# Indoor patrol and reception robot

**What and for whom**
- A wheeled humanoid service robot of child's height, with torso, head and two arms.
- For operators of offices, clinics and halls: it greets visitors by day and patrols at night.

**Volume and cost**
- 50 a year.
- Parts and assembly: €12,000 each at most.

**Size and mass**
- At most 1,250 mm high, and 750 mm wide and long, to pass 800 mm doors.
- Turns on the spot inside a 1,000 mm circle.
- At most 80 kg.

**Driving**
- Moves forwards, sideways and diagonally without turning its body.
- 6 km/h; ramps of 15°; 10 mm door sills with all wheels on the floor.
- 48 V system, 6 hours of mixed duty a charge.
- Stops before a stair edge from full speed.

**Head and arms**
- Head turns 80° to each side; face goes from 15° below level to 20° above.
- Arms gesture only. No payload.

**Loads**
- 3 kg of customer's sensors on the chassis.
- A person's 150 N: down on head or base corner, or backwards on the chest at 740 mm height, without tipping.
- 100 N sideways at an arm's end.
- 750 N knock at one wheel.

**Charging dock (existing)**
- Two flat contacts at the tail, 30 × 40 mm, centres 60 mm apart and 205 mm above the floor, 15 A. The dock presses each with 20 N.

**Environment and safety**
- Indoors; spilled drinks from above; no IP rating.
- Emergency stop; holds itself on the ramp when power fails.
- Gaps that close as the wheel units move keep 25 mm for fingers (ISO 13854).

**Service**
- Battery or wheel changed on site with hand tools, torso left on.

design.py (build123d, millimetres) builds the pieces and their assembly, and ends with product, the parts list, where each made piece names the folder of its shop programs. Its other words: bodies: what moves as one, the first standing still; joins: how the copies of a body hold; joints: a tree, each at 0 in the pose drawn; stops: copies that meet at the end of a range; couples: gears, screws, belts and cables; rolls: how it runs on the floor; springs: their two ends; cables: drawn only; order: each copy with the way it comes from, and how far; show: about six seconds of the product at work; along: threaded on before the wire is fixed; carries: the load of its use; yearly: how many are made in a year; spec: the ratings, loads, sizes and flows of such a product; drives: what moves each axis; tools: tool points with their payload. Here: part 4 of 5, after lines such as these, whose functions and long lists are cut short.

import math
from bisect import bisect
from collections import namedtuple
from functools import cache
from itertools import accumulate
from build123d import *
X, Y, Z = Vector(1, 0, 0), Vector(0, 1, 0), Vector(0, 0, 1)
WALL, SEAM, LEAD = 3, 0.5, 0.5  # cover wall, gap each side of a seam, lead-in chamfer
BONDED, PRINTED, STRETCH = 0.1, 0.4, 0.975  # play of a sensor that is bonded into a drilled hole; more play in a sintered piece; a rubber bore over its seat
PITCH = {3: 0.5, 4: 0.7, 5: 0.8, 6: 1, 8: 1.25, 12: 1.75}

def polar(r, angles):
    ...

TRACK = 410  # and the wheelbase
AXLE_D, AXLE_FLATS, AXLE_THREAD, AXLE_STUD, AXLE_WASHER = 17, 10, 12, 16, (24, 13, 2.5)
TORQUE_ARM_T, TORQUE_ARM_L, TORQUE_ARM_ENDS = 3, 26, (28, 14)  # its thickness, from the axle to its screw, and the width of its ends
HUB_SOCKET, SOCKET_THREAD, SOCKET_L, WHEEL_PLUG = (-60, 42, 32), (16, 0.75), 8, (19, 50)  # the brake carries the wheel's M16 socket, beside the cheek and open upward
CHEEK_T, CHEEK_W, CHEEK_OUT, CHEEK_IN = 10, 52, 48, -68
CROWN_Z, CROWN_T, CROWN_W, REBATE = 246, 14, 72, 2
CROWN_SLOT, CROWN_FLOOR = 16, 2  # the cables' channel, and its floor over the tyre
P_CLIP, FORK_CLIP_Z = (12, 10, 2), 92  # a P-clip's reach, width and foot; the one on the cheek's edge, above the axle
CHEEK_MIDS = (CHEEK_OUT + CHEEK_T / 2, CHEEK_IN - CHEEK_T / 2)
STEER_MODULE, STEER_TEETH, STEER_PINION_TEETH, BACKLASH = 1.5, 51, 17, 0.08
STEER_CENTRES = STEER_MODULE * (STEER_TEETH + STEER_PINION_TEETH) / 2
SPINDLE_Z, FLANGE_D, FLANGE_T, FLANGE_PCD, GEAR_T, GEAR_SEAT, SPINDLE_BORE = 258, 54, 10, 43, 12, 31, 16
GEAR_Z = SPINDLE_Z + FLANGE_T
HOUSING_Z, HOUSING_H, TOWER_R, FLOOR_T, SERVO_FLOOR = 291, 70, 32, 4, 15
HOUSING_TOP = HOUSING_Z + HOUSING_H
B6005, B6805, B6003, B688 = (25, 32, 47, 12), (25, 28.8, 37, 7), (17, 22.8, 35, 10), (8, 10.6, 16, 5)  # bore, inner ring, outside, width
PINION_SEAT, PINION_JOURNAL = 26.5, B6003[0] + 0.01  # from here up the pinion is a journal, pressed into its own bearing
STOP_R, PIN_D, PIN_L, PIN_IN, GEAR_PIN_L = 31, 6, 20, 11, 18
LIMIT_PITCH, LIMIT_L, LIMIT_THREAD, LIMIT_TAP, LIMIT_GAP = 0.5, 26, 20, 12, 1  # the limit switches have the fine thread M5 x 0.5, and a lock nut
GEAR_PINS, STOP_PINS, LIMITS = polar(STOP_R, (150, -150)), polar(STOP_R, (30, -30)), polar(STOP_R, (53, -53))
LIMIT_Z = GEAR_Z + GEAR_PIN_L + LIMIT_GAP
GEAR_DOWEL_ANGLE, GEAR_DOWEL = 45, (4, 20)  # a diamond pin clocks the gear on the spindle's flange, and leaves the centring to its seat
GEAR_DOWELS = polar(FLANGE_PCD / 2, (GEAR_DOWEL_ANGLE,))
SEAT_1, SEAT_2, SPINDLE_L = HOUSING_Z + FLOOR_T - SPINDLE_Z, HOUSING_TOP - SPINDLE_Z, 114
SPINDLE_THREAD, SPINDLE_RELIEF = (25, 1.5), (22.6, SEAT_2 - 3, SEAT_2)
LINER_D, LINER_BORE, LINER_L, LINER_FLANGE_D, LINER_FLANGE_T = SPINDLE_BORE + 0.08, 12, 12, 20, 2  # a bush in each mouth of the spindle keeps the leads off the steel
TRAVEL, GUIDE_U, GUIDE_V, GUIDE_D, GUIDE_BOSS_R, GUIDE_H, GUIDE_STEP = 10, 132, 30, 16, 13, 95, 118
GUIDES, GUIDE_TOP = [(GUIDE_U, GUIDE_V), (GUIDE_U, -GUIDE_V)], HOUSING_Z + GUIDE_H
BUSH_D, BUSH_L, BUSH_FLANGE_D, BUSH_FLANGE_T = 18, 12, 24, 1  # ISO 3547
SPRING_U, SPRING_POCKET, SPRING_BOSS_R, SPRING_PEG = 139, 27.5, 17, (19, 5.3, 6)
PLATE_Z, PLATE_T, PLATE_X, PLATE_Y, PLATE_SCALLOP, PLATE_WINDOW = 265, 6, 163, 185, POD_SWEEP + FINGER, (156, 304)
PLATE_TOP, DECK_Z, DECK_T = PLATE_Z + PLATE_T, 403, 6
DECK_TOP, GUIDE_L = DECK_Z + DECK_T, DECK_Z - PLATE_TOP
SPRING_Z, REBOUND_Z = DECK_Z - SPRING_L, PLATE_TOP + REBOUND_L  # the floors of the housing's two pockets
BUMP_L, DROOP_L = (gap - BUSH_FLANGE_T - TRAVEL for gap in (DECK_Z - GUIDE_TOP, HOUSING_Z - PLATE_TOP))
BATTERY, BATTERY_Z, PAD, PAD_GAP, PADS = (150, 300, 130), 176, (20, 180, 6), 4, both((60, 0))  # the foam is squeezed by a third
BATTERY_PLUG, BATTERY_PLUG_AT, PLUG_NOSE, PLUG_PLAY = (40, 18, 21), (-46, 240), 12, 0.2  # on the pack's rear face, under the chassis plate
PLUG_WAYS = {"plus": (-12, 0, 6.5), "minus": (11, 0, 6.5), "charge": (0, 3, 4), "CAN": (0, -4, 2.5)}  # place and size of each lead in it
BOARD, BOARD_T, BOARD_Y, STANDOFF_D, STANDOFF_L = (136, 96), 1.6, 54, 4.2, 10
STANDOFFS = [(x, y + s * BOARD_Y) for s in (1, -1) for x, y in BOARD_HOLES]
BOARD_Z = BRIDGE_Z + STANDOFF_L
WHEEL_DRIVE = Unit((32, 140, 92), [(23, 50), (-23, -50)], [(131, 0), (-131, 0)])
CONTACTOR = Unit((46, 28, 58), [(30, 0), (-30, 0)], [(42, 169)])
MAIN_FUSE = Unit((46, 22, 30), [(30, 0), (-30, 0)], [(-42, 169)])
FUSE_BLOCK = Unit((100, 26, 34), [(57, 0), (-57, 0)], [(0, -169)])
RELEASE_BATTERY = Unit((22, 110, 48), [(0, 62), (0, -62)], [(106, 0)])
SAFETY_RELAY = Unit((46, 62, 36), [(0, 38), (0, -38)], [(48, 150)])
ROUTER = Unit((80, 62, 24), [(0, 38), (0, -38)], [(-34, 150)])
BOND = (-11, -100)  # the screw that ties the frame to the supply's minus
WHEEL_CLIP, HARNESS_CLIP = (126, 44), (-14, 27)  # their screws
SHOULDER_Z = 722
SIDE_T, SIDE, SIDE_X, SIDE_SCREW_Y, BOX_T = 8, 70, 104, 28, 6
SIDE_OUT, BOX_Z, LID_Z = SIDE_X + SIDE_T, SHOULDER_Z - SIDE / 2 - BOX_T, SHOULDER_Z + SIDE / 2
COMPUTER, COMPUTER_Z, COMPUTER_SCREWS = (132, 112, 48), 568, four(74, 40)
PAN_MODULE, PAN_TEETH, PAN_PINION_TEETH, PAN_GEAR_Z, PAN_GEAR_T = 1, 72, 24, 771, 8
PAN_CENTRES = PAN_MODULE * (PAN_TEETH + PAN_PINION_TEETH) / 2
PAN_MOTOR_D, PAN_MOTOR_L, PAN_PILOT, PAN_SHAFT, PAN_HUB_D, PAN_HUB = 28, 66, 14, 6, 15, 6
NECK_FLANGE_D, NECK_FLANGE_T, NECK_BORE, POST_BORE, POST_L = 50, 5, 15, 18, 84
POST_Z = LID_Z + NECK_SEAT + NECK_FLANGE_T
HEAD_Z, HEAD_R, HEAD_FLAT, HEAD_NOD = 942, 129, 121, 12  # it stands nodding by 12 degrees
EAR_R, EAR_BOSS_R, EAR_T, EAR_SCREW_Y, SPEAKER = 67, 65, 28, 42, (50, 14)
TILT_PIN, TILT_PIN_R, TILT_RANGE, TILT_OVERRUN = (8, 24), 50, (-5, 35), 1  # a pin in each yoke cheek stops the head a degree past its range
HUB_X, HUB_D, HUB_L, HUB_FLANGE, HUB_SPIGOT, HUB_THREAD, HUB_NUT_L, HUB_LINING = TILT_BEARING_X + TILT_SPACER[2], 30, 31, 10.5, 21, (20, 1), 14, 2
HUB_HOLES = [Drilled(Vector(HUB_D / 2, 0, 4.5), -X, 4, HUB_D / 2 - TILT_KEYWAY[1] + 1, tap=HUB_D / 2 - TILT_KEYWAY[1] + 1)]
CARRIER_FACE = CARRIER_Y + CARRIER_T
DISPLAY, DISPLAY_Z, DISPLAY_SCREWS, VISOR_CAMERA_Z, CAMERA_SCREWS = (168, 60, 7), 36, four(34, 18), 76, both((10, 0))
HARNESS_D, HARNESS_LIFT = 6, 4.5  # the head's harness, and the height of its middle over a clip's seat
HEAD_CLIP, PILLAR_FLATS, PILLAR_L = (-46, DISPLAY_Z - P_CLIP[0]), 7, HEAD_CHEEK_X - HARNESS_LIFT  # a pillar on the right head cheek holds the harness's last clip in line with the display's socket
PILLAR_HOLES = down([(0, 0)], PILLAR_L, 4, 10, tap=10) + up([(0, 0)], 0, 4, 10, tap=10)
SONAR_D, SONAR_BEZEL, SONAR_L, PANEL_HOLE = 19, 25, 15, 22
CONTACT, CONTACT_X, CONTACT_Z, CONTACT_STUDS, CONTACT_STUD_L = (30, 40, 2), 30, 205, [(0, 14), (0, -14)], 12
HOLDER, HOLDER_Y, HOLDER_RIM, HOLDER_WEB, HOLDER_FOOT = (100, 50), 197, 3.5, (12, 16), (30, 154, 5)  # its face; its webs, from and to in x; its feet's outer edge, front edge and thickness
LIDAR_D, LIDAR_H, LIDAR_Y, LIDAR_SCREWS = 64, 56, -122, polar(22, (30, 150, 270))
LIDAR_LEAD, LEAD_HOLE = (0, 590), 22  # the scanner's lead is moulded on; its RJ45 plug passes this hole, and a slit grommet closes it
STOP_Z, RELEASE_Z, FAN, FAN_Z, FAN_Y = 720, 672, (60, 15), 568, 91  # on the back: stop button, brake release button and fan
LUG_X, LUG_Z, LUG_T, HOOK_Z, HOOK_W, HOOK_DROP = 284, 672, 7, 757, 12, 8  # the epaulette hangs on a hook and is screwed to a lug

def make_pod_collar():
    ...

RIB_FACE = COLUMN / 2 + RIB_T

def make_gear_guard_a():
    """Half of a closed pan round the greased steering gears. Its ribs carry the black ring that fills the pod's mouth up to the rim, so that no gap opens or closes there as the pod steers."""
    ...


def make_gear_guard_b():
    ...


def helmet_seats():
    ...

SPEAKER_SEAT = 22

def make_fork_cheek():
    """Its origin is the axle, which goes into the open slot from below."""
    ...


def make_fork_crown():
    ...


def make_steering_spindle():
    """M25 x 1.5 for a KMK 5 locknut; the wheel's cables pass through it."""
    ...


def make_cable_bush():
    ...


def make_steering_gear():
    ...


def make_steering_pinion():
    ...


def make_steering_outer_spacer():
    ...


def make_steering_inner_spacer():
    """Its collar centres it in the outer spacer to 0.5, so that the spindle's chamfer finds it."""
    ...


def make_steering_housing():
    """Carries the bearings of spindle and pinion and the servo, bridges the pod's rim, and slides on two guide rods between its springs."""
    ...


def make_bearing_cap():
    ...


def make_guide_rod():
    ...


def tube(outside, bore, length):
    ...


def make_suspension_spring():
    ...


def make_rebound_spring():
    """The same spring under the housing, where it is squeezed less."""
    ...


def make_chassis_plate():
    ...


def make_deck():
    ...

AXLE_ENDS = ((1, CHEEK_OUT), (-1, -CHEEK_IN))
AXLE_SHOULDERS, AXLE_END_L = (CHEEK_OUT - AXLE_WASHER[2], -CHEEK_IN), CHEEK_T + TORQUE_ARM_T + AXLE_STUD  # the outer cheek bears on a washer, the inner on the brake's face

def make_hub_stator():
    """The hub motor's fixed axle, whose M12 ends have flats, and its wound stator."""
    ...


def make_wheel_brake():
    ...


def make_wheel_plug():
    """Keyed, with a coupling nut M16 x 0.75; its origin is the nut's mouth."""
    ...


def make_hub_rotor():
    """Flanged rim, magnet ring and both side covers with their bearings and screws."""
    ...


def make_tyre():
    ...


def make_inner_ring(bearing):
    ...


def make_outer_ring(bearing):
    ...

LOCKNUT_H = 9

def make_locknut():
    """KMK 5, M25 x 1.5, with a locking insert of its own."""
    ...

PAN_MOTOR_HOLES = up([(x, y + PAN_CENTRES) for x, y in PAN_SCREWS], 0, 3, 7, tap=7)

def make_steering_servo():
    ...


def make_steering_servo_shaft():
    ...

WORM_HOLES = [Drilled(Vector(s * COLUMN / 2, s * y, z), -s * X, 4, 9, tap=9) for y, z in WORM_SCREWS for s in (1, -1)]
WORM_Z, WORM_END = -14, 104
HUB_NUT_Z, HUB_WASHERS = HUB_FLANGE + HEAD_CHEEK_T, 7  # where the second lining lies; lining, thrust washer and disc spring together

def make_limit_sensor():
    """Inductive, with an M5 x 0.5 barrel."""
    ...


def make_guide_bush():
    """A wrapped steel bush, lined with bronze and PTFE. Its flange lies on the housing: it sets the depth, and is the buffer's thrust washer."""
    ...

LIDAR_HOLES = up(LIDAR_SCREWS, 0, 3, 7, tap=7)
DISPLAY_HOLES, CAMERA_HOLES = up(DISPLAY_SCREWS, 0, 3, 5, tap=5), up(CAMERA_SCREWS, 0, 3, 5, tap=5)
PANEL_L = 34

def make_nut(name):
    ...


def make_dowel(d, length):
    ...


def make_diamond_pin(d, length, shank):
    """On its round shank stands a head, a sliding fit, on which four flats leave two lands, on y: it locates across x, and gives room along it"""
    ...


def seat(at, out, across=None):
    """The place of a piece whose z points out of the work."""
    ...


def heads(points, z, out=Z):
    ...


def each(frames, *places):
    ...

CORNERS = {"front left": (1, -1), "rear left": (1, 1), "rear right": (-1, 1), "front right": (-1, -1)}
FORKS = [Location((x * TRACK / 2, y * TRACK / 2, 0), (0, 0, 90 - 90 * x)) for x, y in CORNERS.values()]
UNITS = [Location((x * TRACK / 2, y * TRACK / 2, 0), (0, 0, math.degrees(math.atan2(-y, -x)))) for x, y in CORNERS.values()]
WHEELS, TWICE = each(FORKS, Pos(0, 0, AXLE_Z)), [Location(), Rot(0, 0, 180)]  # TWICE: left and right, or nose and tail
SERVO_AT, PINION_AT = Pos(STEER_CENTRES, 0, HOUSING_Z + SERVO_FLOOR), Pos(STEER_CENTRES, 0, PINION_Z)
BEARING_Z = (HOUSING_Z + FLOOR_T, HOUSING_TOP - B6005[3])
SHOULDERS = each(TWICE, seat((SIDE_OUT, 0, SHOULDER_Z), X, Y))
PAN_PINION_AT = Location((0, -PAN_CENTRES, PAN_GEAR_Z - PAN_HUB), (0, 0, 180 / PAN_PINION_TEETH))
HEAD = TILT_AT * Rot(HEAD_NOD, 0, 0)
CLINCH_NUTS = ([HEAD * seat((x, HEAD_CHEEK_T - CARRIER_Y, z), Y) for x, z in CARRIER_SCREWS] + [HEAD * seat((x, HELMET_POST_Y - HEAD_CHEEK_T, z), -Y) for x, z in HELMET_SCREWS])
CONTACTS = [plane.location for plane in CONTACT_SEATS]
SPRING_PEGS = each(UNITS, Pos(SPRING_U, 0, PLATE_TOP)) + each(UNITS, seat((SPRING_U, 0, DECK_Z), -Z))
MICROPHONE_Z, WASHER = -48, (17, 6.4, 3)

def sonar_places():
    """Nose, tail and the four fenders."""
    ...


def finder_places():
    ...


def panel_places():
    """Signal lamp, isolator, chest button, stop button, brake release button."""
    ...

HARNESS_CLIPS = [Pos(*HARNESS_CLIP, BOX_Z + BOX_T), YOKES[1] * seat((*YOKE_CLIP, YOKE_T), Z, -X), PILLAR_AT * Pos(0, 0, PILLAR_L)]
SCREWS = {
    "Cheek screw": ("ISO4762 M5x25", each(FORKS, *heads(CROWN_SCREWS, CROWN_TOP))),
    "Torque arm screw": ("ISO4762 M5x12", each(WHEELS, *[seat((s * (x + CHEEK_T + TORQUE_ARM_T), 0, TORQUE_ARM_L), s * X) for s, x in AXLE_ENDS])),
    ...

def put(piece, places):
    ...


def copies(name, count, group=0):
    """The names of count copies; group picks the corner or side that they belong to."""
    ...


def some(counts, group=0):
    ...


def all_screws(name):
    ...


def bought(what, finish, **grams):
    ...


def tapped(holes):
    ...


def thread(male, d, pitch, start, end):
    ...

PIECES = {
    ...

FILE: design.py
    **bought("lithium battery pack 48 V 20 Ah with management board, protection and thermistor", "#23406e plastic", Battery=7000),
    **bought("keyed latching battery plug 48 V 50 A", "black plastic", Battery_plug=30), **bought("NiMH battery 24 V 0.8 Ah with charger and fuse 4 A", "black plastic", Release_battery=300),
    **bought("dual hub motor servo drive 48 V 2 x 15 A with safe torque off, safe brake outputs and a brake release input, CAN", "black anodised aluminium", Wheel_drive=430),
    **bought("DC contactor 48 V 60 A with mirror contact, precharge and a stud for the minus leads, 12 V coil", "black plastic", Contactor=180),
    **bought("two-way fuse holder with fuses 58 V 40 A and 15 A", "black plastic", Main_fuse=60), **bought("fuse block with minus bus and blade fuses 58 V, 3 x 15 A and 5 A", "black plastic", Fuse_block=130),

    **bought("DC-DC converter 48 V to 24 V 25 A with enable input", "aluminium", Servo_converter=270), **bought("DC-DC converter 48 V to 12 V 10 A", "aluminium", Logic_converter=250),
    **bought("two-channel safety relay 12 V with four outputs, monitored reset and feedback loop", "#e3c21b plastic", Safety_relay=130), **bought("wireless router 12 V 5 W with two built-in antennas", "grey plastic", Router=140),
    **bought("inertial measurement unit 12 V 0.5 W, CAN", "#b3261e paint", Inertial_unit=20), **bought("fanless computer 12 V 25 W", "black anodised aluminium", Computer=750),
    **bought("laser scanner 12 V 3 W, Ethernet", "black plastic", Laser_scanner=170), **bought("bar display 7 inch 12 V 4 W with USB hub, lamp outputs and audio amplifier", "black plastic", Display=130),
    **bought("USB camera 5 V 1 W", "black plastic", Visor_camera=12), **bought("USB night camera 5 V 1.5 W", "#14203c plastic", Helmet_camera=25),
    **bought("USB microphone 5 V", "black plastic", Microphone=5), **bought("speaker 50 mm 4 ohm 3 W", "black plastic", Speaker=45),
    **bought("LED lamp 8 mm 12 V 0.2 W", "#dfe8ff plastic", Helmet_lamp=2), **bought("amber LED signal lamp 12 V 2 W", "#ffb530 plastic", Signal_lamp=50),
    **bought("battery isolator switch 48 V 60 A", "#b3261e plastic", Isolator=80), **bought("metal push button 22 mm 12 V with two contacts", "stainless steel", Chest_button=45),
    **bought("momentary push button 22 mm 24 V 5 A", "black plastic", Release_button=30),
    **bought("latching two-channel emergency stop button 22 mm", "#c81e14 plastic", Stop_button=50), **bought("fan 60 x 15, 12 V 1.5 W", "black plastic", Fan=35),
    **{f"{place} bearing {ring}": {"bought": f"BEARING {size}"} for place, size in (("Steering", 6005), ("Pinion", 6003), ("Cartridge", 6805)) for ring in ("outer", "inner")},
    **{name: {"bought": size} for name, size in {"Gear pin": "ISO2338 6x18", "Stop pin": "ISO2338 6x20", "Pan stop pin": "ISO2338 6x20", "Neck dowel": "ISO2338 4x12", "Axle nut": "ISO7040 M12",
                                                 "Tilt stop pin": "ISO2338 8x24", "Clinch nut": "CLINCH M4",
                                                 "Axle washer": "ISO7089 M12", "Sensor nut": "ISO4035 M5x0.5", "Rib nut": "ISO7040 M5", "Contact nut": "ISO10511 M4", "Standoff": "STANDOFF M3x10"}.items()},
    **{name: {"bought": size} for name, (size, _) in SCREWS.items()},
}
PIECES["Hub rotor"]["finish"], PIECES["Bracket screw"]["finish"], PIECES["Ear screw"]["finish"] = "#dcdcda paint", "blackened steel", "blackened steel"
PIECES["Tyre"]["finish"] = "#2b2b2d rubber"
PIECES["Circlip"].update(flexible=True, material="spring steel")
for name, material in {"Tyre": "rubber NR", "Droop buffer": "TPU", "Bump buffer": "TPU", "Grommet": "rubber EPDM", "Fender bead A": "rubber PU", "Fender bead B": "rubber PU", "Neck felt": "felt", "Spring peg": "PA6"}.items():
    PIECES[name]["material"] = material
for name, listed in {
    "Hub stator": [{"male": True, "d": AXLE_THREAD, "pitch": PITCH[AXLE_THREAD], "from": [s * (x + CHEEK_T + TORQUE_ARM_T - 2), 0, 0], "to": [s * (x + AXLE_END_L), 0, 0]} for s, x in AXLE_ENDS],
    "Steering spindle": thread(True, *SPINDLE_THREAD, SEAT_2, SPINDLE_L), "Locknut": thread(False, *SPINDLE_THREAD, 0, LOCKNUT_H), "Limit sensor": thread(True, 5, LIMIT_PITCH, 0.5, LIMIT_THREAD), "Panel nut": thread(False, PANEL_HOLE, 1, 0, 4),
    **{name: thread(True, PANEL_HOLE, 1, 0, -16) for name in ("Signal lamp", "Isolator", "Chest button", "Stop button", "Release button")},
    "Wheel brake": [{"male": True, "d": SOCKET_THREAD[0], "pitch": SOCKET_THREAD[1], "from": HUB_SOCKET, "to": Vector(HUB_SOCKET) + Z * SOCKET_L}], "Wheel plug": thread(False, *SOCKET_THREAD, 0, SOCKET_L),
    "Slip hub": tapped(HUB_HOLES) + thread(True, *HUB_THREAD, HUB_NUT_Z + HUB_WASHERS - 2, HUB_L), "Slip hub nut": thread(False, *HUB_THREAD, HUB_WASHERS, HUB_NUT_L),
    "Pan motor": tapped(PAN_MOTOR_HOLES), "Tilt motor": tapped(WORM_HOLES), "Laser scanner": tapped(LIDAR_HOLES),
    "Display": tapped(DISPLAY_HOLES), "Visor camera": tapped(CAMERA_HOLES), "Clip pillar": tapped(PILLAR_HOLES),
    "Charging contact": [{"male": True, "d": 4, "pitch": PITCH[4], "from": [x, y, -WALL], "to": [x, y, -CONTACT_STUD_L]} for x, y in CONTACT_STUDS],
}.items():
    PIECES[name]["threads"] = listed

BODIES, JOINS, JOINTS, STOPS, COUPLES, DRIVES, SPRINGS, ORDER = {"frame": []}, [], [], [], [], [], [], []


def step(what, way=None, travel=40, **more):
    return {"put": [what] if isinstance(what, str) else what, **({} if way is None else {"from": Vector(way), "travel": travel}), **more}


def aside(name, *steps):
    """Steps that build a group on the bench."""
    ORDER.append({"group": name, "steps": list(steps)})
    return "@" + name


def way(place, axis=Z):
    return (place * Pos(axis)).position - place.position


def bearing(place, number, out, travel):
    return step([f"{place} bearing outer-{number}", f"{place} bearing inner-{number}"], out, travel)


def hinge(name, on, moves, at, axis, limits=None):
    JOINTS.append({"name": name, "type": "hinge", "on": on, "moves": moves, "at": at, "axis": axis, **({"range": limits} if limits else {})})


# The ball bearings sit in H7 bores and, but for the neck's and the upper steering bearings, on k5 or m5 shafts, and shoulders, caps, nuts and circlips hold them; such rings are drawn at nominal size and listed as "press"
# "glue" on a pin or bearing is retaining compound, on a sensor, camera, lamp, microphone or speaker silicone, and on the visor, the seals and the battery pads adhesive tape.
# A diamond pin is set with its lands square to the line from it to the round dowel or seat that it works with.
# Each corner: a carrier that slides, a fork that steers, a wheel, and the steering pinion.
for k, (corner, (sx, sy)) in enumerate(CORNERS.items()):
    n, out, unit = k + 1, sx * X, UNITS[k]
    carrier, fork, wheel, pinion = (f"{corner} {part}" for part in ("carrier", "fork", "wheel", "pinion"))
    outer_pod, housing = f"Pod outer {'AB'[k % 2]}-{k // 2 + 1}", f"Steering housing-{n}"
    pair = lambda name: copies(name, 2, k)
    fork_clip = [f"Wheel cable clip-{4 + n}", f"Clip screw-{4 + n}"]
    BODIES[carrier] = some({"Steering housing": 1, "Guide bush": 4, "Steering bearing outer": 2, "Steering outer spacer": 1, "Bearing cap": 1, "Steering servo": 1, "Pinion bearing outer": 1, "Stop pin": 2,
                            "Limit sensor": 2, "Sensor nut": 2, "Pod collar": 1, "Servo screw": 2, "Cap screw": 3, "Collar screw": 2}, k)
    BODIES[fork] = [outer_pod, *fork_clip] + some({"Steering spindle": 1, "Cable bush": 2, "Steering bearing inner": 2, "Steering inner spacer": 1, "Locknut": 1, "Steering gear": 1, "Gear pin": 2, "Gear dowel": 1,
                                                   "Fork crown": 1, "Fork cheek": 2, "Hub stator": 1, "Wheel brake": 1, "Wheel plug": 1, "Axle washer": 1, "Torque arm": 2, "Torque arm screw": 2, "Axle nut": 2,
                                                   "Pod inner": 1, "Range finder": 1, "Gear guard A": 1, "Gear guard B": 1, "Guard screw": 4, "Cheek screw": 6, "Gear screw": 4, "Pod screw": 4}, k)
    BODIES[wheel], BODIES[pinion] = some({"Hub rotor": 1, "Tyre": 1}, k), some({"Steering servo shaft": 1, "Steering pinion": 1, "Pinion bearing inner": 1, "Pinion set screw": 1}, k)
    bushes, spindle = copies("Guide bush", 4, k), f"Steering spindle-{n}"
    JOINS += [[copy, housing, "press"] for copy in pair("Steering bearing outer") + bushes] + [[copy, housing, "glue"] for copy in pair("Stop pin")]
    JOINS += [[copy, spindle, "press"] for copy in pair("Steering bearing inner")[:1] + pair("Cable bush")] + [[copy, f"Steering gear-{n}", "glue"] for copy in [*pair("Gear pin"), f"Gear dowel-{n}"]]
    JOINS += [[f"Pinion bearing inner-{n}", f"Steering pinion-{n}", "press"], [f"Range finder-{n}", outer_pod, "glue"]]
    JOINS += [[copy, guide, "press"] for kind in ("Droop buffer", "Bump buffer") for copy, guide in zip(pair(kind), pair("Guide rod"))]
    JOINTS.append({"name": f"{corner} suspension", "type": "slide", "on": "frame", "moves": carrier, "at": (unit * Pos(GUIDE_U, GUIDE_V, HOUSING_Z + GUIDE_H / 2)).position, "axis": Z, "range": [-TRAVEL, TRAVEL]})
    hinge(f"{corner} steering", carrier, fork, (unit * Pos(0, 0, HOUSING_Z + HOUSING_H / 2)).position, Z, [-90, 90])
    hinge(f"{corner} wheel", fork, wheel, WHEELS[k].position, X)
    hinge(f"{corner} pinion", carrier, pinion, (unit * SERVO_AT).position, Z)
    STOPS += [{"joint": f"{corner} suspension", "at": at, "between": [bush, pair(buffer)[0]]} for at, bush, buffer in ((TRAVEL, bushes[2], "Bump buffer"), (-TRAVEL, bushes[0], "Droop buffer"))]
    COUPLES.append({"follows": f"{corner} pinion", "drive": f"{corner} steering", "ratio": -STEER_TEETH / STEER_PINION_TEETH, "between": [f"Steering pinion-{n}", f"Steering gear-{n}"]})
    SPRINGS += [{"copy": f"{name}-{n}", "from": [carrier, (unit * Pos(SPRING_U, 0, floor)).position], "to": ["frame", (unit * Pos(SPRING_U, 0, end)).position]}
                for name, floor, end in (("Suspension spring", SPRING_Z, DECK_Z), ("Rebound spring", REBOUND_Z, PLATE_TOP))]
    DRIVES += [{"joint": f"{corner} steering", "by": [f"Steering servo-{n}", f"Steering servo shaft-{n}"], "rated": 10, "peak": 20, "speed": 90},
               {"joint": f"{corner} wheel", "by": [f"Hub stator-{n}", f"Hub rotor-{n}"], "rated": 8, "peak": 16, "speed": 900, "brake": True}]
    geared = aside(f"{corner} spindle", step(spindle), step(f"Steering gear-{n}", Z, 120), step([*pair("Gear pin"), f"Gear dowel-{n}"], Z))
    servo = aside(f"{corner} servo", step(some({"Steering servo": 1, "Steering servo shaft": 1}, k)),
                  step(aside(f"{corner} pinion unit", step(f"Steering pinion-{n}"), bearing("Pinion", n, Z, 20)), -Z), step(f"Pinion set screw-{n}", way(unit, Y), 50))
    crown = aside(f"{corner} crown", step(f"Fork crown-{n}"), step(pair("Fork cheek"), -Z), step(copies("Cheek screw", 6, k), Z), step(fork_clip[0], -sx * Y), step(fork_clip[1], -sx * Y),
                  *[step(what, s * sx * Y, 90) for half, s in enumerate((1, -1)) for what in (f"Gear guard {'AB'[half]}-{n}", copies("Guard screw", 2, 2 * k + half))])
    motor = aside(f"{corner} motor", step(some({"Hub stator": 1, "Wheel brake": 1, "Hub rotor": 1, "Tyre": 1}, k)), step(f"Axle washer-{n}", out))
    pod = aside(f"{corner} pod", step(outer_pod), step(f"Range finder-{n}", -way(finder_places()[k]), 20))
    # The bare spindle is pressed home by its flange, against a sleeve on the upper inner ring. The servo drops in from above with its pinion on, while the teeth and switches are in sight.
    # Fork, wheel and pod are screwed on afterwards. In service the servo lifts out after two screws, and each half of the guard, steered outward, slides off sideways.
    aside(f"{corner} module", step(housing), step(bushes[:2], -Z), step(bushes[2:], Z), step(pair("Limit sensor"), -Z), step(pair("Sensor nut"), -Z), step(pair("Stop pin"), -Z),
          bearing("Steering", 2 * k + 1, Z, 80), step(f"Steering outer spacer-{n}", Z, 70), step(f"Steering inner spacer-{n}", Z, 70), bearing("Steering", 2 * k + 2, Z, 30),
          step(f"Bearing cap-{n}", Z), step(copies("Cap screw", 3, k), Z), step(geared, -Z, 130), step(f"Locknut-{n}", Z), step(pair("Cable bush")[0], -Z), step(pair("Cable bush")[1], Z),
          step(servo, Z, 130), step(pair("Servo screw"), Z, 130), step(crown, -Z, 90), step(copies("Gear screw", 4, k), -Z), step(motor, -Z, 160),
          *[step(pair(name)[end], s * out) for end, s in enumerate((1, -1)) for name in ("Torque arm", "Torque arm screw", "Axle nut")], step(f"Wheel plug-{n}", Z, 20),
          step(pod, out, 110), step(f"Pod inner-{n}", path=[-out * 24, -Z * 22, -out * 110]), step(copies("Pod screw", 4, k)[:2], out, 50), step(copies("Pod screw", 4, k)[2:], -out, 50),
          step(f"Pod collar-{n}", Z, 130), step(pair("Collar screw"), Z))

# Shoulders and arms.
for k, (side, out) in enumerate((("left", X), ("right", -X))):
    n, pair = k + 1, lambda name: copies(name, 2, k)
    BODIES[f"{side} arm"] = some({"Shoulder shaft": 1, "Shoulder servo shaft": 1, "Cartridge bearing inner": 2, "Cartridge inner spacer": 1, "Circlip": 1, "Arm bone": 1, "Upper arm": 1, "Epaulette": 1, "Forearm": 1,
                                  "Wrist cap": 1, "Arm screw": 4, "Upper arm screw": 2, "Epaulette screw": 1, "Wrist screw": 1}, k)
    hinge(f"{side} shoulder", "frame", f"{side} arm", SHOULDERS[k].position, -X, [-20, 90])
    DRIVES.append({"joint": f"{side} shoulder", "by": [f"Shoulder servo-{n}", f"Shoulder servo shaft-{n}"], "rated": 6, "peak": 12, "speed": 45})
    aside(f"{side} shoulder", step(f"Bearing cartridge-{n}"), bearing("Cartridge", 2 * k + 2, -out, 40), step(f"Cartridge outer spacer-{n}", -out), step(f"Cartridge inner spacer-{n}", -out),
          bearing("Cartridge", 2 * k + 1, -out, 20), step(f"Shoulder shaft-{n}", out, 50), step(f"Circlip-{n}", -out, 15), step(f"Shoulder side-{n}", -out),
          step(some({"Shoulder servo": 1, "Shoulder servo shaft": 1}, k), -out), step(copies("Shoulder servo screw", 4, k), -out, 100))
    aside(f"{side} upper arm", step(f"Upper arm-{n}"), step(f"Arm bone-{n}", -Z, 200), step(pair("Upper arm screw"), out, 60))
for k, shaft in enumerate(("Shoulder shaft-1", "Shoulder shaft-2", "Neck spindle-1")):
    JOINS += [[copy, f"Bearing cartridge-{k + 1}", "press"] for copy in copies("Cartridge bearing outer", 2, k)] + [[copy, shaft, "press"] for copy in copies("Cartridge bearing inner", 2, k) if "Shoulder" in shaft]
    JOINS.append([f"Circlip-{k + 1}", shaft, "snap"])

# Neck and head.
BODIES["neck"] = (some({"Cartridge bearing inner": 2, "Cartridge inner spacer": 1, "Circlip": 1}, 2)
                  + some({"Neck spindle": 1, "Pan gear": 1, "Neck post": 1, "Neck sleeve": 1, "Neck felt": 1, "Yoke cheek": 2, "Tilt stop pin": 2, "Tilt bearing outer": 2, "Tilt motor": 1, "Neck screw": 4, "Sleeve screw": 2, "Yoke screw": 8}))
BODIES["pan pinion"] = ["Pan motor shaft-1", "Pan pinion-1", "Pan set screw-1"]
BODIES["head"] = some({"Tilt motor shaft": 1, "Tilt bearing inner": 2, "Tilt spacer": 2, "Tilt key": 2, "Slip hub": 2, "Slip hub nut": 2, "Head cheek A": 1, "Head cheek B": 1, "Clinch nut": 6, "Head carrier": 1,
                       "Display": 1, "Visor camera": 1, "Microphone": 1, "Face shell": 1, "Visor": 1, "Skull shell": 1, "Helmet": 1, "Helmet camera": 1, "Helmet lamp": 6, "Ear": 2, "Speaker": 2,
                       "Hub set screw": 2, "Carrier screw": 4, "Display screw": 6, "Face screw": 4, "Skull screw": 2, "Helmet screw": 2, "Helmet side screw": 2, "Ear screw": 4})
BODIES["neck"] += ["Harness clip-2", "Clip screw-10"]
BODIES["head"] += ["Harness clip-3", "Clip screw-11", "Clip pillar-1", "Pillar screw-1"]
hinge("head pan", "frame", "neck", [0, 0, LID_Z], Z, [-90, 90])
hinge("pan pinion", "frame", "pan pinion", [0, -PAN_CENTRES, LID_Z], Z)
hinge("head tilt", "neck", "head", [0, 0, HEAD_Z], -X, list(TILT_RANGE))
COUPLES.append({"follows": "pan pinion", "drive": "head pan", "ratio": -PAN_TEETH / PAN_PINION_TEETH, "between": ["Pan pinion-1", "Pan gear-1"]})
DRIVES += [{"joint": "head pan", "by": ["Pan motor-1", "Pan motor shaft-1"], "rated": 1.5, "peak": 3, "speed": 60},
           {"joint": "head tilt", "by": ["Tilt motor-1", "Tilt motor shaft-1"], "rated": 3, "peak": 5, "speed": 30}]  # the slip hubs set the peak; after a slip the head finds its zero again on its upper stop
HEAD_CHEEKS = {f"Head cheek {side}-1": copies("Clinch nut", len(CLINCH_NUTS))[k::2] for k, side in enumerate("AB")}
JOINS += [[nut, cheek, "press"] for cheek, nuts in HEAD_CHEEKS.items() for nut in nuts]
for n in (1, 2):
    JOINS += [[f"Tilt bearing inner-{n}", "Tilt motor shaft-1", "glue"], [f"Tilt bearing outer-{n}", f"Yoke cheek-{n}", "glue"], [f"Tilt stop pin-{n}", f"Yoke cheek-{n}", "glue"], [f"Speaker-{n}", f"Ear-{n}", "glue"]]
    JOINS += [[f"{seal}-{n}", f"{cover}-{n}", "glue"] for seal, cover in (("Nose tape", "Nose cover"), ("Fender tape", "Fender A"), ("Fender bead A", "Fender A"), ("Fender bead B", "Fender B"))]
    JOINS += [[f"{seal}-{n}", ("Chest shell-1", "Back shell-1")[n - 1], "glue"] for seal in ("Shoulder tape", "Flank tape")]
    JOINS += [[f"Pan stop pin-{n}", "Shoulder deck-1", "glue"], [f"Battery pad-{n}", "Electronics bridge-1", "glue"]]
JOINS += [[pin, "Shoulder deck-1", "glue"] for pin in ("Neck dowel-1", "Neck diamond pin-1")]
JOINS += [["Visor-1", "Face shell-1", "glue"], ["Microphone-1", "Head carrier-1", "glue"], ["Battery plug-1", "Battery-1", "snap"], ["Neck felt-1", "Neck sleeve-1", "glue"]]
JOINS += [[copy, "Helmet-1", "glue"] for copy in some({"Helmet camera": 1, "Helmet lamp": 6})] + [[copy, "Electronics bridge-1", "press"] for copy in copies("Standoff", len(STANDOFFS))]
FENDERS = ["Fender A-1", "Fender B-1", "Fender A-2", "Fender B-2"]
SONAR_COVERS = ["Nose cover-1", "Nose cover-2", *FENDERS]
JOINS += [[copy, cover, "glue"] for copy, cover in zip(copies("Sonar", 6), SONAR_COVERS)]

AHEAD, SONARS, PANELS = way(HEAD, -Y), sonar_places(), panel_places()
HELMET_FITTINGS = dict(zip(some({"Helmet camera": 1, "Helmet lamp": 6}), [HEAD * plane.location for plane in (helmet_seats()[0], *helmet_seats()[1])]))


def sonar(n):
    return step(f"Sonar-{n}", way(SONARS[n - 1]), 25)


def panel(name, n):
    return step(name, way(PANELS[n - 1]), 45), step(f"Panel nut-{n}", -way(PANELS[n - 1]), 35)


aside("head carrier", step("Head carrier-1"), step(["Display-1", "Visor camera-1", "Microphone-1"], AHEAD), step(all_screws("Display screw"), -AHEAD, 20))
for n, (cheek, nuts) in enumerate(HEAD_CHEEKS.items(), 1):
    aside(f"head cheek {n}", step(cheek), step(nuts[:2], -AHEAD, 10), step(nuts[2], AHEAD, 10))
aside("right yoke cheek", step("Yoke cheek-2"), step("Harness clip-2", -X), step("Clip screw-10", -X))
aside("clip pillar", step("Clip pillar-1"), step("Harness clip-3", X), step("Clip screw-11", X))
aside("face", step("Face shell-1"), step("Visor-1", AHEAD, 90))
aside("helmet", step("Helmet-1"), *[step(copy, way(place)) for copy, place in HELMET_FITTINGS.items()])
for n, out in ((1, X), (2, -X)):
    aside(f"ear {n}", step(f"Ear-{n}"), step(f"Speaker-{n}", -out))
aside("head", step("Neck post-1"), step("Yoke cheek-1", X), step(["Tilt motor-1", "Tilt motor shaft-1"], -X, 80), step("@right yoke cheek", -X),
      *[item for n, out in ((1, X), (2, -X)) for item in (step(copies("Yoke screw", 4, n - 1) + [f"Tilt stop pin-{n}"], out), bearing("Tilt", n, out, 45), step(f"Tilt spacer-{n}", out), step(f"Tilt key-{n}", -AHEAD, 10),
                                                          step(f"Slip hub-{n}", out), step(f"Hub set screw-{n}", -AHEAD), step(f"@head cheek {n}", out), step(f"Slip hub nut-{n}", out))],
      step("@head carrier", AHEAD), step(all_screws("Carrier screw"), AHEAD), step("@clip pillar", way(HEAD), 70), step("Pillar screw-1", -X), step("@face", AHEAD, 140), step(all_screws("Face screw"), -AHEAD, 140),
      step("Skull shell-1", -AHEAD, 160), step("@helmet", way(HEAD), 140), step(all_screws("Skull screw") + all_screws("Helmet screw"), -AHEAD, 120),
      step("Helmet side screw-1", X), step("Helmet side screw-2", -X), step("@ear 1", X), step("@ear 2", -X), step(copies("Ear screw", 2), X), step(copies("Ear screw", 2, 1), -X),
      step("Neck sleeve-1", -Z, 80), step("Neck felt-1", in_place="wound"), step("Neck spindle-1", -Z), step("Pan gear-1", -Z, 70), step(all_screws("Neck screw") + all_screws("Sleeve screw"), -Z))
aside("neck cartridge", step("Bearing cartridge-3"), bearing("Cartridge", 6, Z, 40), step("Cartridge outer spacer-3", Z), step("Cartridge inner spacer-3", Z), bearing("Cartridge", 5, Z, 20))
# The head's circlip goes on from below while the shoulder box is still open, on the bench.
aside("shoulders and head", step("Shoulder deck-1"), step(some({"Pan stop pin": 2, "Neck dowel": 1, "Neck diamond pin": 1}), Z), step("@neck cartridge", -Z), step(["Pan motor-1", "Pan motor shaft-1"], -Z),
      step(all_screws("Neck cartridge screw") + all_screws("Pan motor screw"), Z), step("Pan pinion-1", Z), step("Pan set screw-1", way(PAN_PINION_AT, -Y)),
      step(["@left shoulder", "@right shoulder"], -Z), step(all_screws("Shoulder deck screw"), Z), step("@head", Z, 80), step("Circlip-3", -Z, 60))
aside("bridge", step("Electronics bridge-1"), step(copies("Standoff", len(STANDOFFS)), -Z, 50), step(copies("Battery pad", 2), -Z, 50), step(["Power board-1", "Motion board-1"], Z), step(all_screws("Board screw"), Z))
aside("deck", step("Deck-1"), step("Column-1", Z), step(all_screws("Column foot screw"), -Z), step(["Servo converter-1", "Logic converter-1", "Safety relay-1", "Router-1", "Inertial unit-1", "Release battery-1"], Z),
      step(all_screws("Deck unit screw") + ["Bond screw-1"], Z, 50), step(copies("Wheel cable clip", 4) + copies("Spring peg", 4, 1), -Z), step(copies("Clip screw", 4) + copies("Peg screw", 4, 1), -Z))
aside("battery", step("Battery tray-1"), step("Battery-1", Z, 100))
for n, fender in enumerate(FENDERS):
    aside(f"fender {n + 1}", step(fender), sonar(n + 3), step(f"Fender catch-{n + 1}", -Z, 80), step(copies("Catch screw", 4, n), -Z, 80))
for n, (name, unit, left, right) in enumerate((("nose", "Signal lamp-1", 0, 3), ("tail", "Isolator-1", 1, 2)), 1):
    aside(name, step(f"Nose cover-{n}"), sonar(n), *panel(unit, n), step(f"@fender {left + 1}", Z, 180), step(f"@fender {right + 1}", Z, 180),
          step(copies("Fender screw", 2, left) + copies("Fender screw", 2, right), -Z), step([f"Fender bead A-{n}", f"Fender bead B-{3 - n}"], in_place="poured"),
          *[step(f"{tape}-{n}", way(TWICE[n - 1], Y), 10) for tape in ("Nose tape", "Fender tape")])
aside("contacts", step("Contact holder-1"), *[step(copies(name, count), way(CONTACTS[0])) for name, count in (("Contact sleeve", 4), ("Charging contact", 2))],
      *[step(copies(name, 4), -way(CONTACTS[0]), 15) for name in ("Contact washer", "Contact nut")])
aside("chest", step("Chest shell-1"), *panel("Chest button-1", 3), step(["Shoulder tape-1", "Flank tape-1"], Y, 10))
aside("back", step("Back shell-1"), *panel("Stop button-1", 4), *panel("Release button-1", 5), step("Fan-1", -Y, 100), step(all_screws("Fan screw"), -Y), step(["Shoulder tape-2", "Flank tape-2"], -Y, 10))
aside("scanner", step("Scanner bracket-1"), step("Grommet-1", -Y, 10), step("Laser scanner-1", Z, 90), step(all_screws("Scanner screw"), -Z))
ORDER += [
    step("Chassis plate-1"), step(copies("Guide rod", 8), Z), step(copies("Rod washer", 8), -Z), step(all_screws("Lower rod screw"), -Z), step(copies("Droop buffer", 8), Z, 150),
    step("@bridge", Z, 150), step(all_screws("Bridge screw"), Z, 150),
    step(copies("Wheel drive", 2) + ["Contactor-1", "Main fuse-1", "Fuse block-1"], Z, 150), step(all_screws("Chassis unit screw"), Z, 150),
    step("@contacts", -Z), step(all_screws("Holder screw"), -Z, 90), step(copies("Spring peg", 4), Z), step(copies("Peg screw", 4), Z), step(copies("Rebound spring", 4), Z),
    *[step(f"@{corner} module", Z, 420) for corner in CORNERS], step(copies("Suspension spring", 4), Z, 60), step(copies("Bump buffer", 8), Z, 60),
    step("@deck", Z), step(copies("Rod washer", 8, 1), Z), step(all_screws("Upper rod screw"), Z),
    step("Torso rib-1", -Y), step("Torso rib-2", Y), step(all_screws("Rib bolt"), -Y, 70), step(copies("Rib nut", 2), Y), step("Computer-1", Y), step(all_screws("Computer screw"), Y, 60),
    step("Shoulder floor-1", Z), step(all_screws("Column head screw"), Z), step("Harness clip-1", Z), step("Clip screw-9", Z),
    step("@shoulders and head", Z), step(all_screws("Shoulder floor screw"), -Z),
    # The covers and the battery go on last, and so come off with the frame left whole. The belly carries no lead, and its six screws alone open the way to the battery, its plug and every fuse that can blow.
    *[step(f"@{name}", path=[Z * 0.5, out * 14, Z * 132, out * 340]) for name, out in (("nose", -Y), ("tail", Y))], step(all_screws("Nose screw"), Z, 90),
    step("@battery", -Z, 150), step(all_screws("Tray screw"), -Z, 110), step("Battery plug-1", Y, 20),
    step(["Belly front-1", "Belly rear-1"], -Z, 340), step(all_screws("Belly screw"), -Z, 120),
    step("@chest", -Y, 200), step(all_screws("Flank screw"), -Y, 70), step("@scanner", -Y, 130), step(all_screws("Bracket screw"), -Y, 130), step("@back", Y, 140), step(all_screws("Back screw"), Y, 100),
]
for k, (side, out) in enumerate((("left", X), ("right", -X))):
    ORDER += [step(f"@{side} upper arm", out, 100), step(copies("Arm screw", 4, k), out, 60), step(f"Epaulette-{k + 1}", path=[Z * (HOOK_DROP + 1), out * 9, Z * 170]), step(f"Epaulette screw-{k + 1}", -Z, 60),
              step(f"Forearm-{k + 1}", -Z, 160), step(f"Wrist cap-{k + 1}", -Z), step(f"Wrist screw-{k + 1}", -Z)]

# Supply, from the 48 V 20 Ah pack, through its plug, the 40 A main fuse and the isolator. Plug, fuse, isolator, contactor and fuse block are linked by single cores of 10 mm2.
# The fuse block gives each of its four leads, 2 x 2.5 mm2, a fuse of its own; with every motor at its peak they draw 38.5 A.
#   48 V, behind the contactor, 15 A each: two wheel drives (2 x 6.5 A peak each), and the servo converter (11 A peak).
#   24 V, 25 A, from the servo converter: the power board has a resettable fuse for each of four steering servos (4 A peak), two shoulder servos (1.5 A), pan and tilt motors (1 A); each lead has CAN too.
#   12 V, 10 A, from the logic converter (48 V, 5 A, ahead of the contactor): the motion board has resettable fuses of 5 A for the computer and what hangs on it (3.2 A),
#     and of 3 A for router, safety relay, sonars, range finders, inertial unit, lamp, fan and the release battery's charger (1.6 A).
#   24 V, 4 A, from the release battery: while the release button is held, it lifts the four brakes (0.6 A each) through the wheel drives' release inputs, whatever the state of pack, isolator and stop circuit.
# Each hub motor has a loom of six loose leads of 2.2 from its plug through its spindle to its wheel drive: three phases of 1 mm2, Hall sensors, encoder and brake. They are threaded before the plug's shell goes on.
#   A lead bears one turn of twist in 140 of its diameters, so 90 degrees of steering need 77 of length, or 88 for the range finder's; each has 115 or more, straight and untied, along the steering axis.
# Each pod's range finder has 12 V and CAN from the motion board. The fans of the two leading pods overlap from 340 ahead, and so cover their own tracks, the floor between them and, in diagonal travel,
#   the track of the pod that looks back. The robot stops where a zone loses the floor or finds something on it.
# The limit switches go to their steering servo. Scanner and head harness go to the computer; the display passes the harness on to cameras, microphone, speakers and helmet lamps.
# The safety relay opens on either channel of the stop button, and when the motion board's watchdog drops its RUN line. It cuts the motors twice, while the computer stays on: by the contactor,
#   and by the wheel drives' safe torque off, which lets the brakes fall in, and the servo converter's enable. It closes again only when the chest button, whose second contact is its reset,
#   is pressed and let go, and only if the contactor's mirror contact shows that it has opened.
# The plus charging contact goes through the 15 A fuse beside the main fuse to the pack's management board, which keeps it dead until it senses the charger. All other leads but the frame's bond have both poles.
# The leads end in latching plugs or ring lugs, and are tied into looms; but for the plugs of battery and wheels these are not drawn
POWER_SOCKETS = {"supply": (0, 0), "motion board": (54, 0), "rear left": (45, 36), "tilt": (15, 36), "pan": (-15, 36), "rear right": (-45, 36),
                 "front left": (45, -36), "left shoulder": (15, -36), "right shoulder": (-15, -36), "front right": (-45, -36)}
MOTION_ROWS = {-40: ("front right", "front right drop", "lamp", "nose", "button", "front left drop", "front left"), -28: ("rear right drop", *[None] * 5, "rear left drop"),
               28: ("right drive", "supply", "charger", "inertial", "battery", "power board", "left drive"), 40: ("rear right", "router", "computer", "tail", "fan", "relay", "rear left")}
MOTION_SOCKETS = {name: (16 * (k - 3), y) for y, row in MOTION_ROWS.items() for k, name in enumerate(row) if name}
PLUG_Z = BOARD_Z + BOARD_T + 7
LOOM_LEADS, LOOM_LEAD_D, LOOM_R, LOOM_OFF, FINDER_OFF = 6, 2.2, 2.3, -1.3, 3.6  # loom and range finder's lead lie so far to each side of the steering axis
CABLES = []


def cable(d, *stops, finish="black rubber", then=(), bundle=0):
    """A lead along straight runs with bends of 3.3 diameters, its own or its bundle's; a name among the stops is the body that carries the next ones. Then it may curve on freely, through [body, point, heading]."""
    bodies, points, on = [], [], "frame"
    for stop in stops:
        if isinstance(stop, str):
            on = stop
        else:
            bodies.append(on), points.append(Vector(stop))
    ways = [(b - a).normalized() for a, b in zip(points, points[1:])]
    through = [[bodies[0], points[0], ways[0]]]
    for on, point, before, after in zip(bodies[1:], points[1:], ways, ways[1:]):
        back = 3.3 * (bundle or d) * math.tan(math.radians(before.get_angle(after)) / 2)
        through += [[on, point - before * back, before], [on, point + after * back, after]] if back > 0.5 else [[on, point, after]]
    CABLES.append({"d": d, "finish": finish, "through": through + [[bodies[-1], points[-1], ways[-1]], *then]})


def loom(*stops):
    """A wheel's leads, side by side round the line through the stops."""
    points = [Vector(stop) for stop in stops if not isinstance(stop, str)]
    ways = [(b - a).normalized() for a, b in zip(points, points[1:])]
    for spot in polar(LOOM_R, range(0, 360, 360 // LOOM_LEADS)):
        off, laid = Plane((0, 0, 0), z_dir=ways[0]).from_local_coords(spot), []
        for point, before, after in zip(points, ways[:1] + ways, ways + ways[-1:]):
            mitre = (before + after).normalized()
            laid.append(point + off - before * (off.dot(mitre) / before.dot(mitre)))
            off -= mitre * 2 * off.dot(mitre)
        cable(LOOM_LEAD_D, *[stop if isinstance(stop, str) else laid.pop(0) for stop in stops])


def to_power(socket, z):
    x, y = POWER_SOCKETS[socket]
    return (x, y + BOARD_Y, z), (x, y + BOARD_Y, PLUG_Z)


def to_motion(socket, z):
    x, y = MOTION_SOCKETS[socket]
    return (x, y - BOARD_Y, z), (x, y - BOARD_Y, PLUG_Z)


def behind(place, *depths):
    return [(place * Pos(0, 0, -depth)).position for depth in depths]


def in_head(*points):
    return [(HEAD * Pos(*point)).position for point in points]


DRIVE_TOP, HALF, GREY, YELLOW = PLATE_TOP + WHEEL_DRIVE.size[2], TRACK / 2, "grey rubber", "#e3c21b rubber"
for k, (corner, (sx, sy)) in enumerate(CORNERS.items()):
    here = lambda *points: [(sx * x, sy * y, z) for x, y, z in points]
    in_fork = lambda *points: here(*[(HALF + x, HALF + y, z) for x, y, z in points])
    in_unit = lambda *points: [(UNITS[k] * Pos(*point)).position for point in points]
    on_wheel = lambda *points: [(WHEELS[k] * Pos(*point)).position for point in points]
    (plug_x, plug_y, plug_z), floor, clip_x, clipped = Vector(HUB_SOCKET) + Z * WHEEL_PLUG[1], CROWN_Z + CROWN_FLOOR, WHEEL_CLIP[0] + P_CLIP[0], DECK_Z - 5
    held = (CHEEK_MIDS[1] + P_CLIP[0], -CHEEK_W / 2 - 5)  # between plug and clip the loom hangs in a bight, which lets the plug come off
    loom(f"{corner} fork", *on_wheel((plug_x, plug_y, plug_z), (plug_x, plug_y, plug_z + 26), (*held, FORK_CLIP_Z - 24), (*held, FORK_CLIP_Z + 18)),
         *in_fork((-58, LOOM_OFF, 233), (-58, LOOM_OFF, floor + 4), (0, LOOM_OFF, floor + 4)),
         f"{corner} carrier", *in_fork((0, LOOM_OFF, 388), (0, -62, 388)), "frame", *here((174, 94, 388), (clip_x, 64, clipped), (clip_x, 14, clipped), (clip_x, 14, DRIVE_TOP)))
    cable(2.5, f"{corner} fork", *in_fork((11, 72, 276), (-6, 73, 272), (-26, 69, 256), (-47, 55, 236), (-47, FINDER_OFF, 233), (-47, FINDER_OFF, floor + 4), (0, FINDER_OFF, floor + 4)),
          f"{corner} carrier", *in_fork((0, FINDER_OFF, 384), (-36, 13, 384)), "frame", *here((128, 174, 380), (64, 150, 380)), *to_motion(f"{corner} drop", 380), finish=GREY)
    cable(5, f"{corner} carrier", *here((148.5, 169, 386), (132, 169, 386)), "frame", *here((66, 155, 386)), *to_power(corner, 386))
    for x, y in LIMITS:
        cable(2, f"{corner} carrier", *in_unit((x, y, LIMIT_Z + LIMIT_L), (x, y, 380), (STEER_CENTRES + (x - STEER_CENTRES) * 0.57, y * 0.57, 380)), finish=GREY)
    cable(2.5, *behind(SONARS[k + 2], SONAR_L, SONAR_L + 9), *here((176, 228, 394), (126, 178, 396), (70, 160, 396)), *to_motion(corner, 396), finish=GREY)
cable(2.5, *behind(SONARS[0], SONAR_L, 60), *to_motion("nose", 362), finish=GREY)
cable(2.5, *behind(SONARS[1], SONAR_L, 60), (0, 150, 360), *to_motion("tail", 360), finish=GREY)
cable(3, *behind(PANELS[0], PANEL_L, PANEL_L + 28), *to_motion("lamp", 380))

RED, PLUG_Y, (PLUG_X, PLUG_H) = "#b3261e rubber", BATTERY[1] / 2 - PLUG_NOSE - PLUG_PLAY, BATTERY_PLUG_AT
FUSE_TOP, CONTACTOR_TOP, BLOCK_TOP = (PLATE_TOP + unit.size[2] for unit in (MAIN_FUSE, CONTACTOR, FUSE_BLOCK))


def from_plug(lead, back, top, *stops, **look):
    x, z, d = PLUG_WAYS[lead]
    cable(d, (PLUG_X + x, PLUG_Y, PLUG_H + z), (PLUG_X + x, back, PLUG_H + z), (PLUG_X + x, back, top), *stops, **look)


from_plug("plus", 194, 340, (-26, 164, 340), (-26, 164, FUSE_TOP), finish=RED)
from_plug("minus", 194, 352, (42, 176, 352), (42, 176, CONTACTOR_TOP))
from_plug("charge", 190, 326, (-42, 163, 326), (-42, 163, FUSE_TOP), finish=RED)
from_plug("CAN", 198, 348, *to_motion("battery", 348), finish=GREY)
LUG_AT = (HOLDER_Y - WALL - 3, CONTACT_Z + CONTACT_STUDS[0][1] + 4)
cable(4, (-CONTACT_X, *LUG_AT), (-CONTACT_X, LUG_AT[0], 232), (-22, 192, 256), (-22, 192, 316), (-48, 173, 316), (-48, 173, FUSE_TOP), finish=RED)
cable(4, (CONTACT_X, *LUG_AT), (CONTACT_X, LUG_AT[0], 344), (54, 176, 344), (54, 176, CONTACTOR_TOP))
# The isolator's leads lie in a loop under the deck, so that the tail cover lifts clear before they are undone.
for s, (x, y, z) in ((-1, (-57, 170, FUSE_TOP)), (1, (28, 170, CONTACTOR_TOP))):
    cable(6.5, (x, y, z), (x, y, 372), (s * 62, 104, 372), (s * 7, 104, 372), *[point + X * s * 5 for point in behind(PANELS[1], PANEL_L + 40, PANEL_L)], finish=RED)
# Contactor to fuse block: switched plus, minus, and the plus that stays on.
for (start, x, z, end), finish in zip(((54, 70, 352, 12), (42, 70, 360, 0), (30, 62, 356, -12)), (RED, "black rubber", RED)):
    cable(6.5, (start, 162, CONTACTOR_TOP), (start, 162, z), (x, 112, z), (x, -112, z), (end, -164, z), (end, -164, BLOCK_TOP), finish=finish)

for s in (1, -1):
    cable(6, (s * 42, -172, BLOCK_TOP), (s * 42, -172, 372), (s * 72, -84, 372), (s * 90, -60, 388), (s * 124, -30, 388), (s * 124, -30, DRIVE_TOP), finish=RED)
    cable(6, (s * 24, -174, BLOCK_TOP), (s * 24, -174, 376), (s * 30, -74, 376), (s * 30, -74, 424), (s * 30, -119, 424), finish=RED)
cable(6, (52, -119, 424), (52, -82, 424), (52, -82, 368), *to_power("supply", 368), finish=RED)
cable(5, (-52, -119, 424), (-52, -82, 424), (-52, -82, 364), *to_motion("supply", 364), finish=RED)
cable(2.5, (BOND[0] - 6, -119, 430), (BOND[0] - 6, BOND[1], 430), (BOND[0] - 6, BOND[1], DECK_TOP), finish="#4c9a2a rubber")  # from the converter's minus to a toothed lug under the bond screw
cable(3, *to_power("motion board", 350)[::-1], *to_motion("power board", 350), finish=GREY)
for s, name in ((1, "left drive"), (-1, "right drive")):
    cable(3, (s * 124, -14, DRIVE_TOP), (s * 124, -14, 376), *to_motion(name, 376), finish=GREY)
cable(2.5, (0, -46, 416), (0, -66, 416), (0, -66, 384), *to_motion("inertial", 384), finish=GREY)
# From the safety relay: contactor coil and mirror contact, safe torque off of each wheel drive, the servo converter's enable, and the reset.
cable(4, (52, 119, 424), (52, 84, 424), (52, 84, 392), (42, 169, 392), (42, 169, CONTACTOR_TOP), finish=YELLOW)
cable(3, (62, 119, 424), (62, 78, 424), (62, 78, 376), (124, 0, 376), (124, 0, DRIVE_TOP), finish=YELLOW)
cable(3, (29, 119, 424), (29, 88, 424), (29, 88, 392), (-124, 0, 392), (-124, 0, DRIVE_TOP), finish=YELLOW)
cable(2.5, (44, 119, 431), (44, -119, 431), finish=YELLOW)
cable(2.5, *[point - Z * 4 for point in behind(PANELS[2], PANEL_L, PANEL_L + 30)], (34, -50, 684), (34, -50, 436), (34, 119, 436), finish=YELLOW)
# From the release battery: its button, each wheel drive, and its charging lead.
RELEASE_X = RELEASE_BATTERY.places[0][0] - RELEASE_BATTERY.size[0] / 2
cable(4, (RELEASE_X, 50, 440), (70, 50, 440), (70, 50, RELEASE_Z), *behind(PANELS[4], PANEL_L + 16, PANEL_L))
cable(3, (RELEASE_X, -9, 420), (72, -9, 420), (72, -9, 384), (124, 14, 384), (124, 14, DRIVE_TOP))
cable(3, (RELEASE_X, -13, 426), (60, -13, 426), (60, -13, 380), (-124, 14, 380), (-124, 14, DRIVE_TOP))
cable(2.5, (RELEASE_X, 8, 420), (72, 8, 420), (72, 8, 370), *to_motion("charger", 370), finish=GREY)
cable(3, (36, 119, 424), (36, 78, 424), (36, 78, 358), *to_motion("relay", 358), finish=GREY)
cable(3, (-56, 119, 418), (-56, 80, 418), (-56, 80, 358), *to_motion("router", 358))
COMPUTER_FOOT, COMPUTER_TOP = COMPUTER_Z - COMPUTER[1] / 2, COMPUTER_Z + COMPUTER[1] / 2
cable(5, (-16, 56, COMPUTER_FOOT), (-16, 56, 374), *to_motion("computer", 374))
cable(5, (-36, 50, COMPUTER_FOOT), (-36, 50, 453), (-34, 150, 453), (-34, 150, DECK_TOP + ROUTER.size[2]), finish="#2a62b8 rubber")
cable(2, (16, FAN_Y - 7, FAN_Z - FAN[0] / 2), (16, FAN_Y - 7, 505), (16, 56, 484), (16, 56, 362), *to_motion("fan", 362), finish=GREY)
cable(4, *behind(PANELS[3], PANEL_L, PANEL_L + 15), (76, 60, STOP_Z), (76, 56, 505), (60, 50, 490), (60, 50, 459), (48, 150, 459), (48, 150, DECK_TOP + SAFETY_RELAY.size[2]), finish=YELLOW)
cable(2.5, *behind(PANELS[2], PANEL_L, PANEL_L + 30), (26, -56, 690), (26, -56, 372), *to_motion("button", 372), finish=GREY)
cable(5, (0, LIDAR_Y + LIDAR_D / 2, LIDAR_LEAD[1]), (0, -42, LIDAR_LEAD[1]), (44, -42, LIDAR_LEAD[1]), (44, RIB_FACE, LIDAR_LEAD[1]), finish="#2a62b8 rubber")
for s, name in ((1, "left shoulder"), (-1, "right shoulder")):
    cable(4, *to_power(name, 362)[::-1], (s * 54, 11, 392), (s * 54, 11, 660), (s * 44, 9, 680), (s * 44, 9, SHOULDER_Z - 18.7))
cable(4, *to_power("pan", 366)[::-1], (-66, -6, 384), (-66, -6, 667), (-66, -PAN_CENTRES, 667), (0, -PAN_CENTRES, 667), (0, -PAN_CENTRES, LID_Z - PAN_MOTOR_L))
cable(4, *to_power("tilt", 366)[::-1], (66, -3, 384), (66, -3, 694), (3, -3, 694), (3, -3, 730), "neck", (3, -3, 850), (3, -3, 884), (0, WORM_END - 6, 884), (0, WORM_END - 6, HEAD_Z + WORM_Z - 14))
# The head's harness is two high-flex leads side by side, one for 12 V and one for data. From the yoke's clip to the head's they stand in a free loop, 155 long, behind and over the tilt motor and so round the tilt axis: a nod only bends them
LOOP_FOOT, UNDER_MOTOR = (HARNESS_CLIPS[1] * Pos(P_CLIP[0], 0, HARNESS_LIFT)).position + Z * P_CLIP[1] / 2, POST_Z + POST_L + 20
LOOP_IN_HEAD = [((-8, 22, 41), Vector(3, -10, 2).normalized()), ((0, HEAD_CLIP[0] + P_CLIP[1] / 2, DISPLAY_Z), -Y), ((0, -CARRIER_FACE, DISPLAY_Z), -Y)]  # place and heading at its crown, the clip and the socket
for off in (HARNESS_D / 4, -HARNESS_D / 4):
    x, foot = off - 2, LOOP_FOOT + X * off
    level = UNDER_MOTOR - off * (foot.X - x) / math.hypot(foot.X - x, foot.Y - 2)  # so they stay side by side on their slanting way under the motor
    cable(HARNESS_D / 2, (x, 52, COMPUTER_TOP), (x, 52, BOX_Z + BOX_T + HARNESS_LIFT), (x, 2, BOX_Z + BOX_T + HARNESS_LIFT), (x, 2, 730),
          "neck", (x, 2, 850), (x, 2, level), (foot.X, foot.Y, level), foot, bundle=HARNESS_D,
          then=[["head", *in_head(Vector(point) + X * off * splay), way(HEAD, heading)] for (point, heading), splay in zip(LOOP_IN_HEAD, (1.6, 1, 1))])
for s in (1, -1):
    cable(2, "head", *in_head((s * 70, -CARRIER_FACE, 24), (s * 70, -40, 24), (s * 80, 0, 0), (s * (HEAD_FLAT + SPEAKER_SEAT - SPEAKER[1]), 0, 0)), finish=GREY)
for k, place in enumerate(list(HELMET_FITTINGS.values())[1:]):
    x = (1 if k < 3 else -1) * (78 - 6 * (k % 3))
    cable(1.5, "head", *in_head((x, -CARRIER_FACE, 52), (x, -66, 52)), *behind(place, 26, 12), finish=GREY)
cable(3, "head", *in_head((54, -CARRIER_FACE, 58), (54, -50, 58)), *behind(HELMET_FITTINGS["Helmet camera-1"], 56, 26))
cable(2, "head", *in_head((15, -84, VISOR_CAMERA_Z), (28, -84, VISOR_CAMERA_Z), (28, -84, DISPLAY_Z + DISPLAY[1] / 2)))
cable(2, "head", *in_head((0, -83, MICROPHONE_Z + 7), (0, -83, DISPLAY_Z - DISPLAY[1] / 2)))

STEERING = lambda *angles: {f"{corner} steering": angle for corner, angle in zip(CORNERS, angles)}

if __name__ == "__main__":
    assembly = Compound(children=[
        Pos(0, 0, PLATE_Z) * make_chassis_plate(),  # Chassis plate-1
        Pos(0, 0, DECK_Z) * make_deck(),  # Deck-1
        *put(make_guide_rod(), each(UNITS, *heads(GUIDES, PLATE_TOP))),  # Guide rod
        *put(make_suspension_spring(), each(UNITS, Pos(SPRING_U, 0, SPRING_Z))),  # Suspension spring
        *put(make_rebound_spring(), each(UNITS, Pos(SPRING_U, 0, PLATE_TOP))),  # Rebound spring
        *put(tube(*SPRING_PEG), SPRING_PEGS),  # Spring peg
        *put(tube(BUSH_FLANGE_D, STRETCH * GUIDE_D, DROOP_L), each(UNITS, *heads(GUIDES, PLATE_TOP))),  # Droop buffer
        *put(tube(BUSH_FLANGE_D, STRETCH * GUIDE_D, BUMP_L), each(UNITS, *heads(GUIDES, DECK_Z - BUMP_L))),  # Bump buffer
        *put(tube(*WASHER), each(UNITS, *heads(GUIDES, PLATE_Z, -Z)) + each(UNITS, *heads(GUIDES, DECK_TOP))),  # Rod washer
        *put(make_steering_housing(), each(UNITS, Pos(0, 0, HOUSING_Z))),  # Steering housing
        *put(make_guide_bush(), each(UNITS, *heads(GUIDES, HOUSING_Z, -Z), *heads(GUIDES, GUIDE_TOP))),  # Guide bush
        *put(make_outer_ring(B6005), each(UNITS, *[Pos(0, 0, z) for z in BEARING_Z])),  # Steering bearing outer
        *put(make_inner_ring(B6005), each(UNITS, *[Pos(0, 0, z) for z in BEARING_Z])),  # Steering bearing inner
        *put(make_steering_outer_spacer(), each(UNITS, Pos(0, 0, BEARING_Z[0] + B6005[3]))),  # Steering outer spacer
        *put(make_steering_inner_spacer(), each(UNITS, Pos(0, 0, BEARING_Z[0] + B6005[3]))),  # Steering inner spacer
        *put(make_bearing_cap(), each(UNITS, Pos(0, 0, HOUSING_TOP))),  # Bearing cap
        *put(make_locknut(), each(UNITS, Pos(0, 0, HOUSING_TOP))),  # Locknut
        *put(make_steering_servo(), each(UNITS, SERVO_AT)),  # Steering servo
        *put(make_steering_servo_shaft(), each(UNITS, SERVO_AT)),  # Steering servo shaft
        *put(make_steering_pinion(), each(UNITS, PINION_AT)),  # Steering pinion
        *put(make_outer_ring(B6003), each(UNITS, PINION_AT * Pos(0, 0, PINION_SEAT))),  # Pinion bearing outer
        *put(make_inner_ring(B6003), each(UNITS, PINION_AT * Pos(0, 0, PINION_SEAT))),  # Pinion bearing inner
        *put(make_steering_gear(), each(UNITS, Pos(0, 0, GEAR_Z))),  # Steering gear
        *put(make_steering_spindle(), each(UNITS, Pos(0, 0, SPINDLE_Z))),  # Steering spindle
        *put(make_cable_bush(), each(UNITS, Pos(0, 0, SPINDLE_Z), seat((0, 0, SPINDLE_Z + SPINDLE_L + LINER_FLANGE_T), -Z))),  # Cable bush
        *put(make_diamond_pin(*GEAR_DOWEL, GEAR_T), each(UNITS, seat((*GEAR_DOWELS[0], GEAR_Z + GEAR_T), -Z, X.rotate(Axis.Z, GEAR_DOWEL_ANGLE)))),  # Gear dowel
        *put(make_dowel(PIN_D, GEAR_PIN_L), each(UNITS, *heads(GEAR_PINS, GEAR_Z))),  # Gear pin
        *put(make_dowel(PIN_D, PIN_L), each(UNITS, *heads(STOP_PINS, HOUSING_Z + PIN_IN, -Z))),  # Stop pin
        *put(make_limit_sensor(), each(UNITS, *heads(LIMITS, LIMIT_Z))),  # Limit sensor
        *put(make_nut("ISO4035 M5x0.5"), each(UNITS, *heads(LIMITS, HOUSING_Z, -Z))),  # Sensor nut
        *put(make_pod_collar(), UNITS),  # Pod collar
        *put(make_fork_crown(), each(FORKS, Pos(0, 0, CROWN_Z))),  # Fork crown
        *put(make_gear_guard_a(), FORKS),  # Gear guard A
        *put(make_gear_guard_b(), FORKS),  # Gear guard B
        *put(make_fork_cheek(), each(WHEELS, *[seat((x - CHEEK_T / 2, 0, 0), X, Y) for x in CHEEK_MIDS])),  # Fork cheek
        *put(make_hub_stator(), WHEELS),  # Hub stator
        *put(make_wheel_brake(), WHEELS),  # Wheel brake
        *put(make_wheel_plug(), each(WHEELS, Pos(HUB_SOCKET))),  # Wheel plug
        *put(make_hub_rotor(), WHEELS),  # Hub rotor
        *put(make_tyre(), WHEELS),  # Tyre
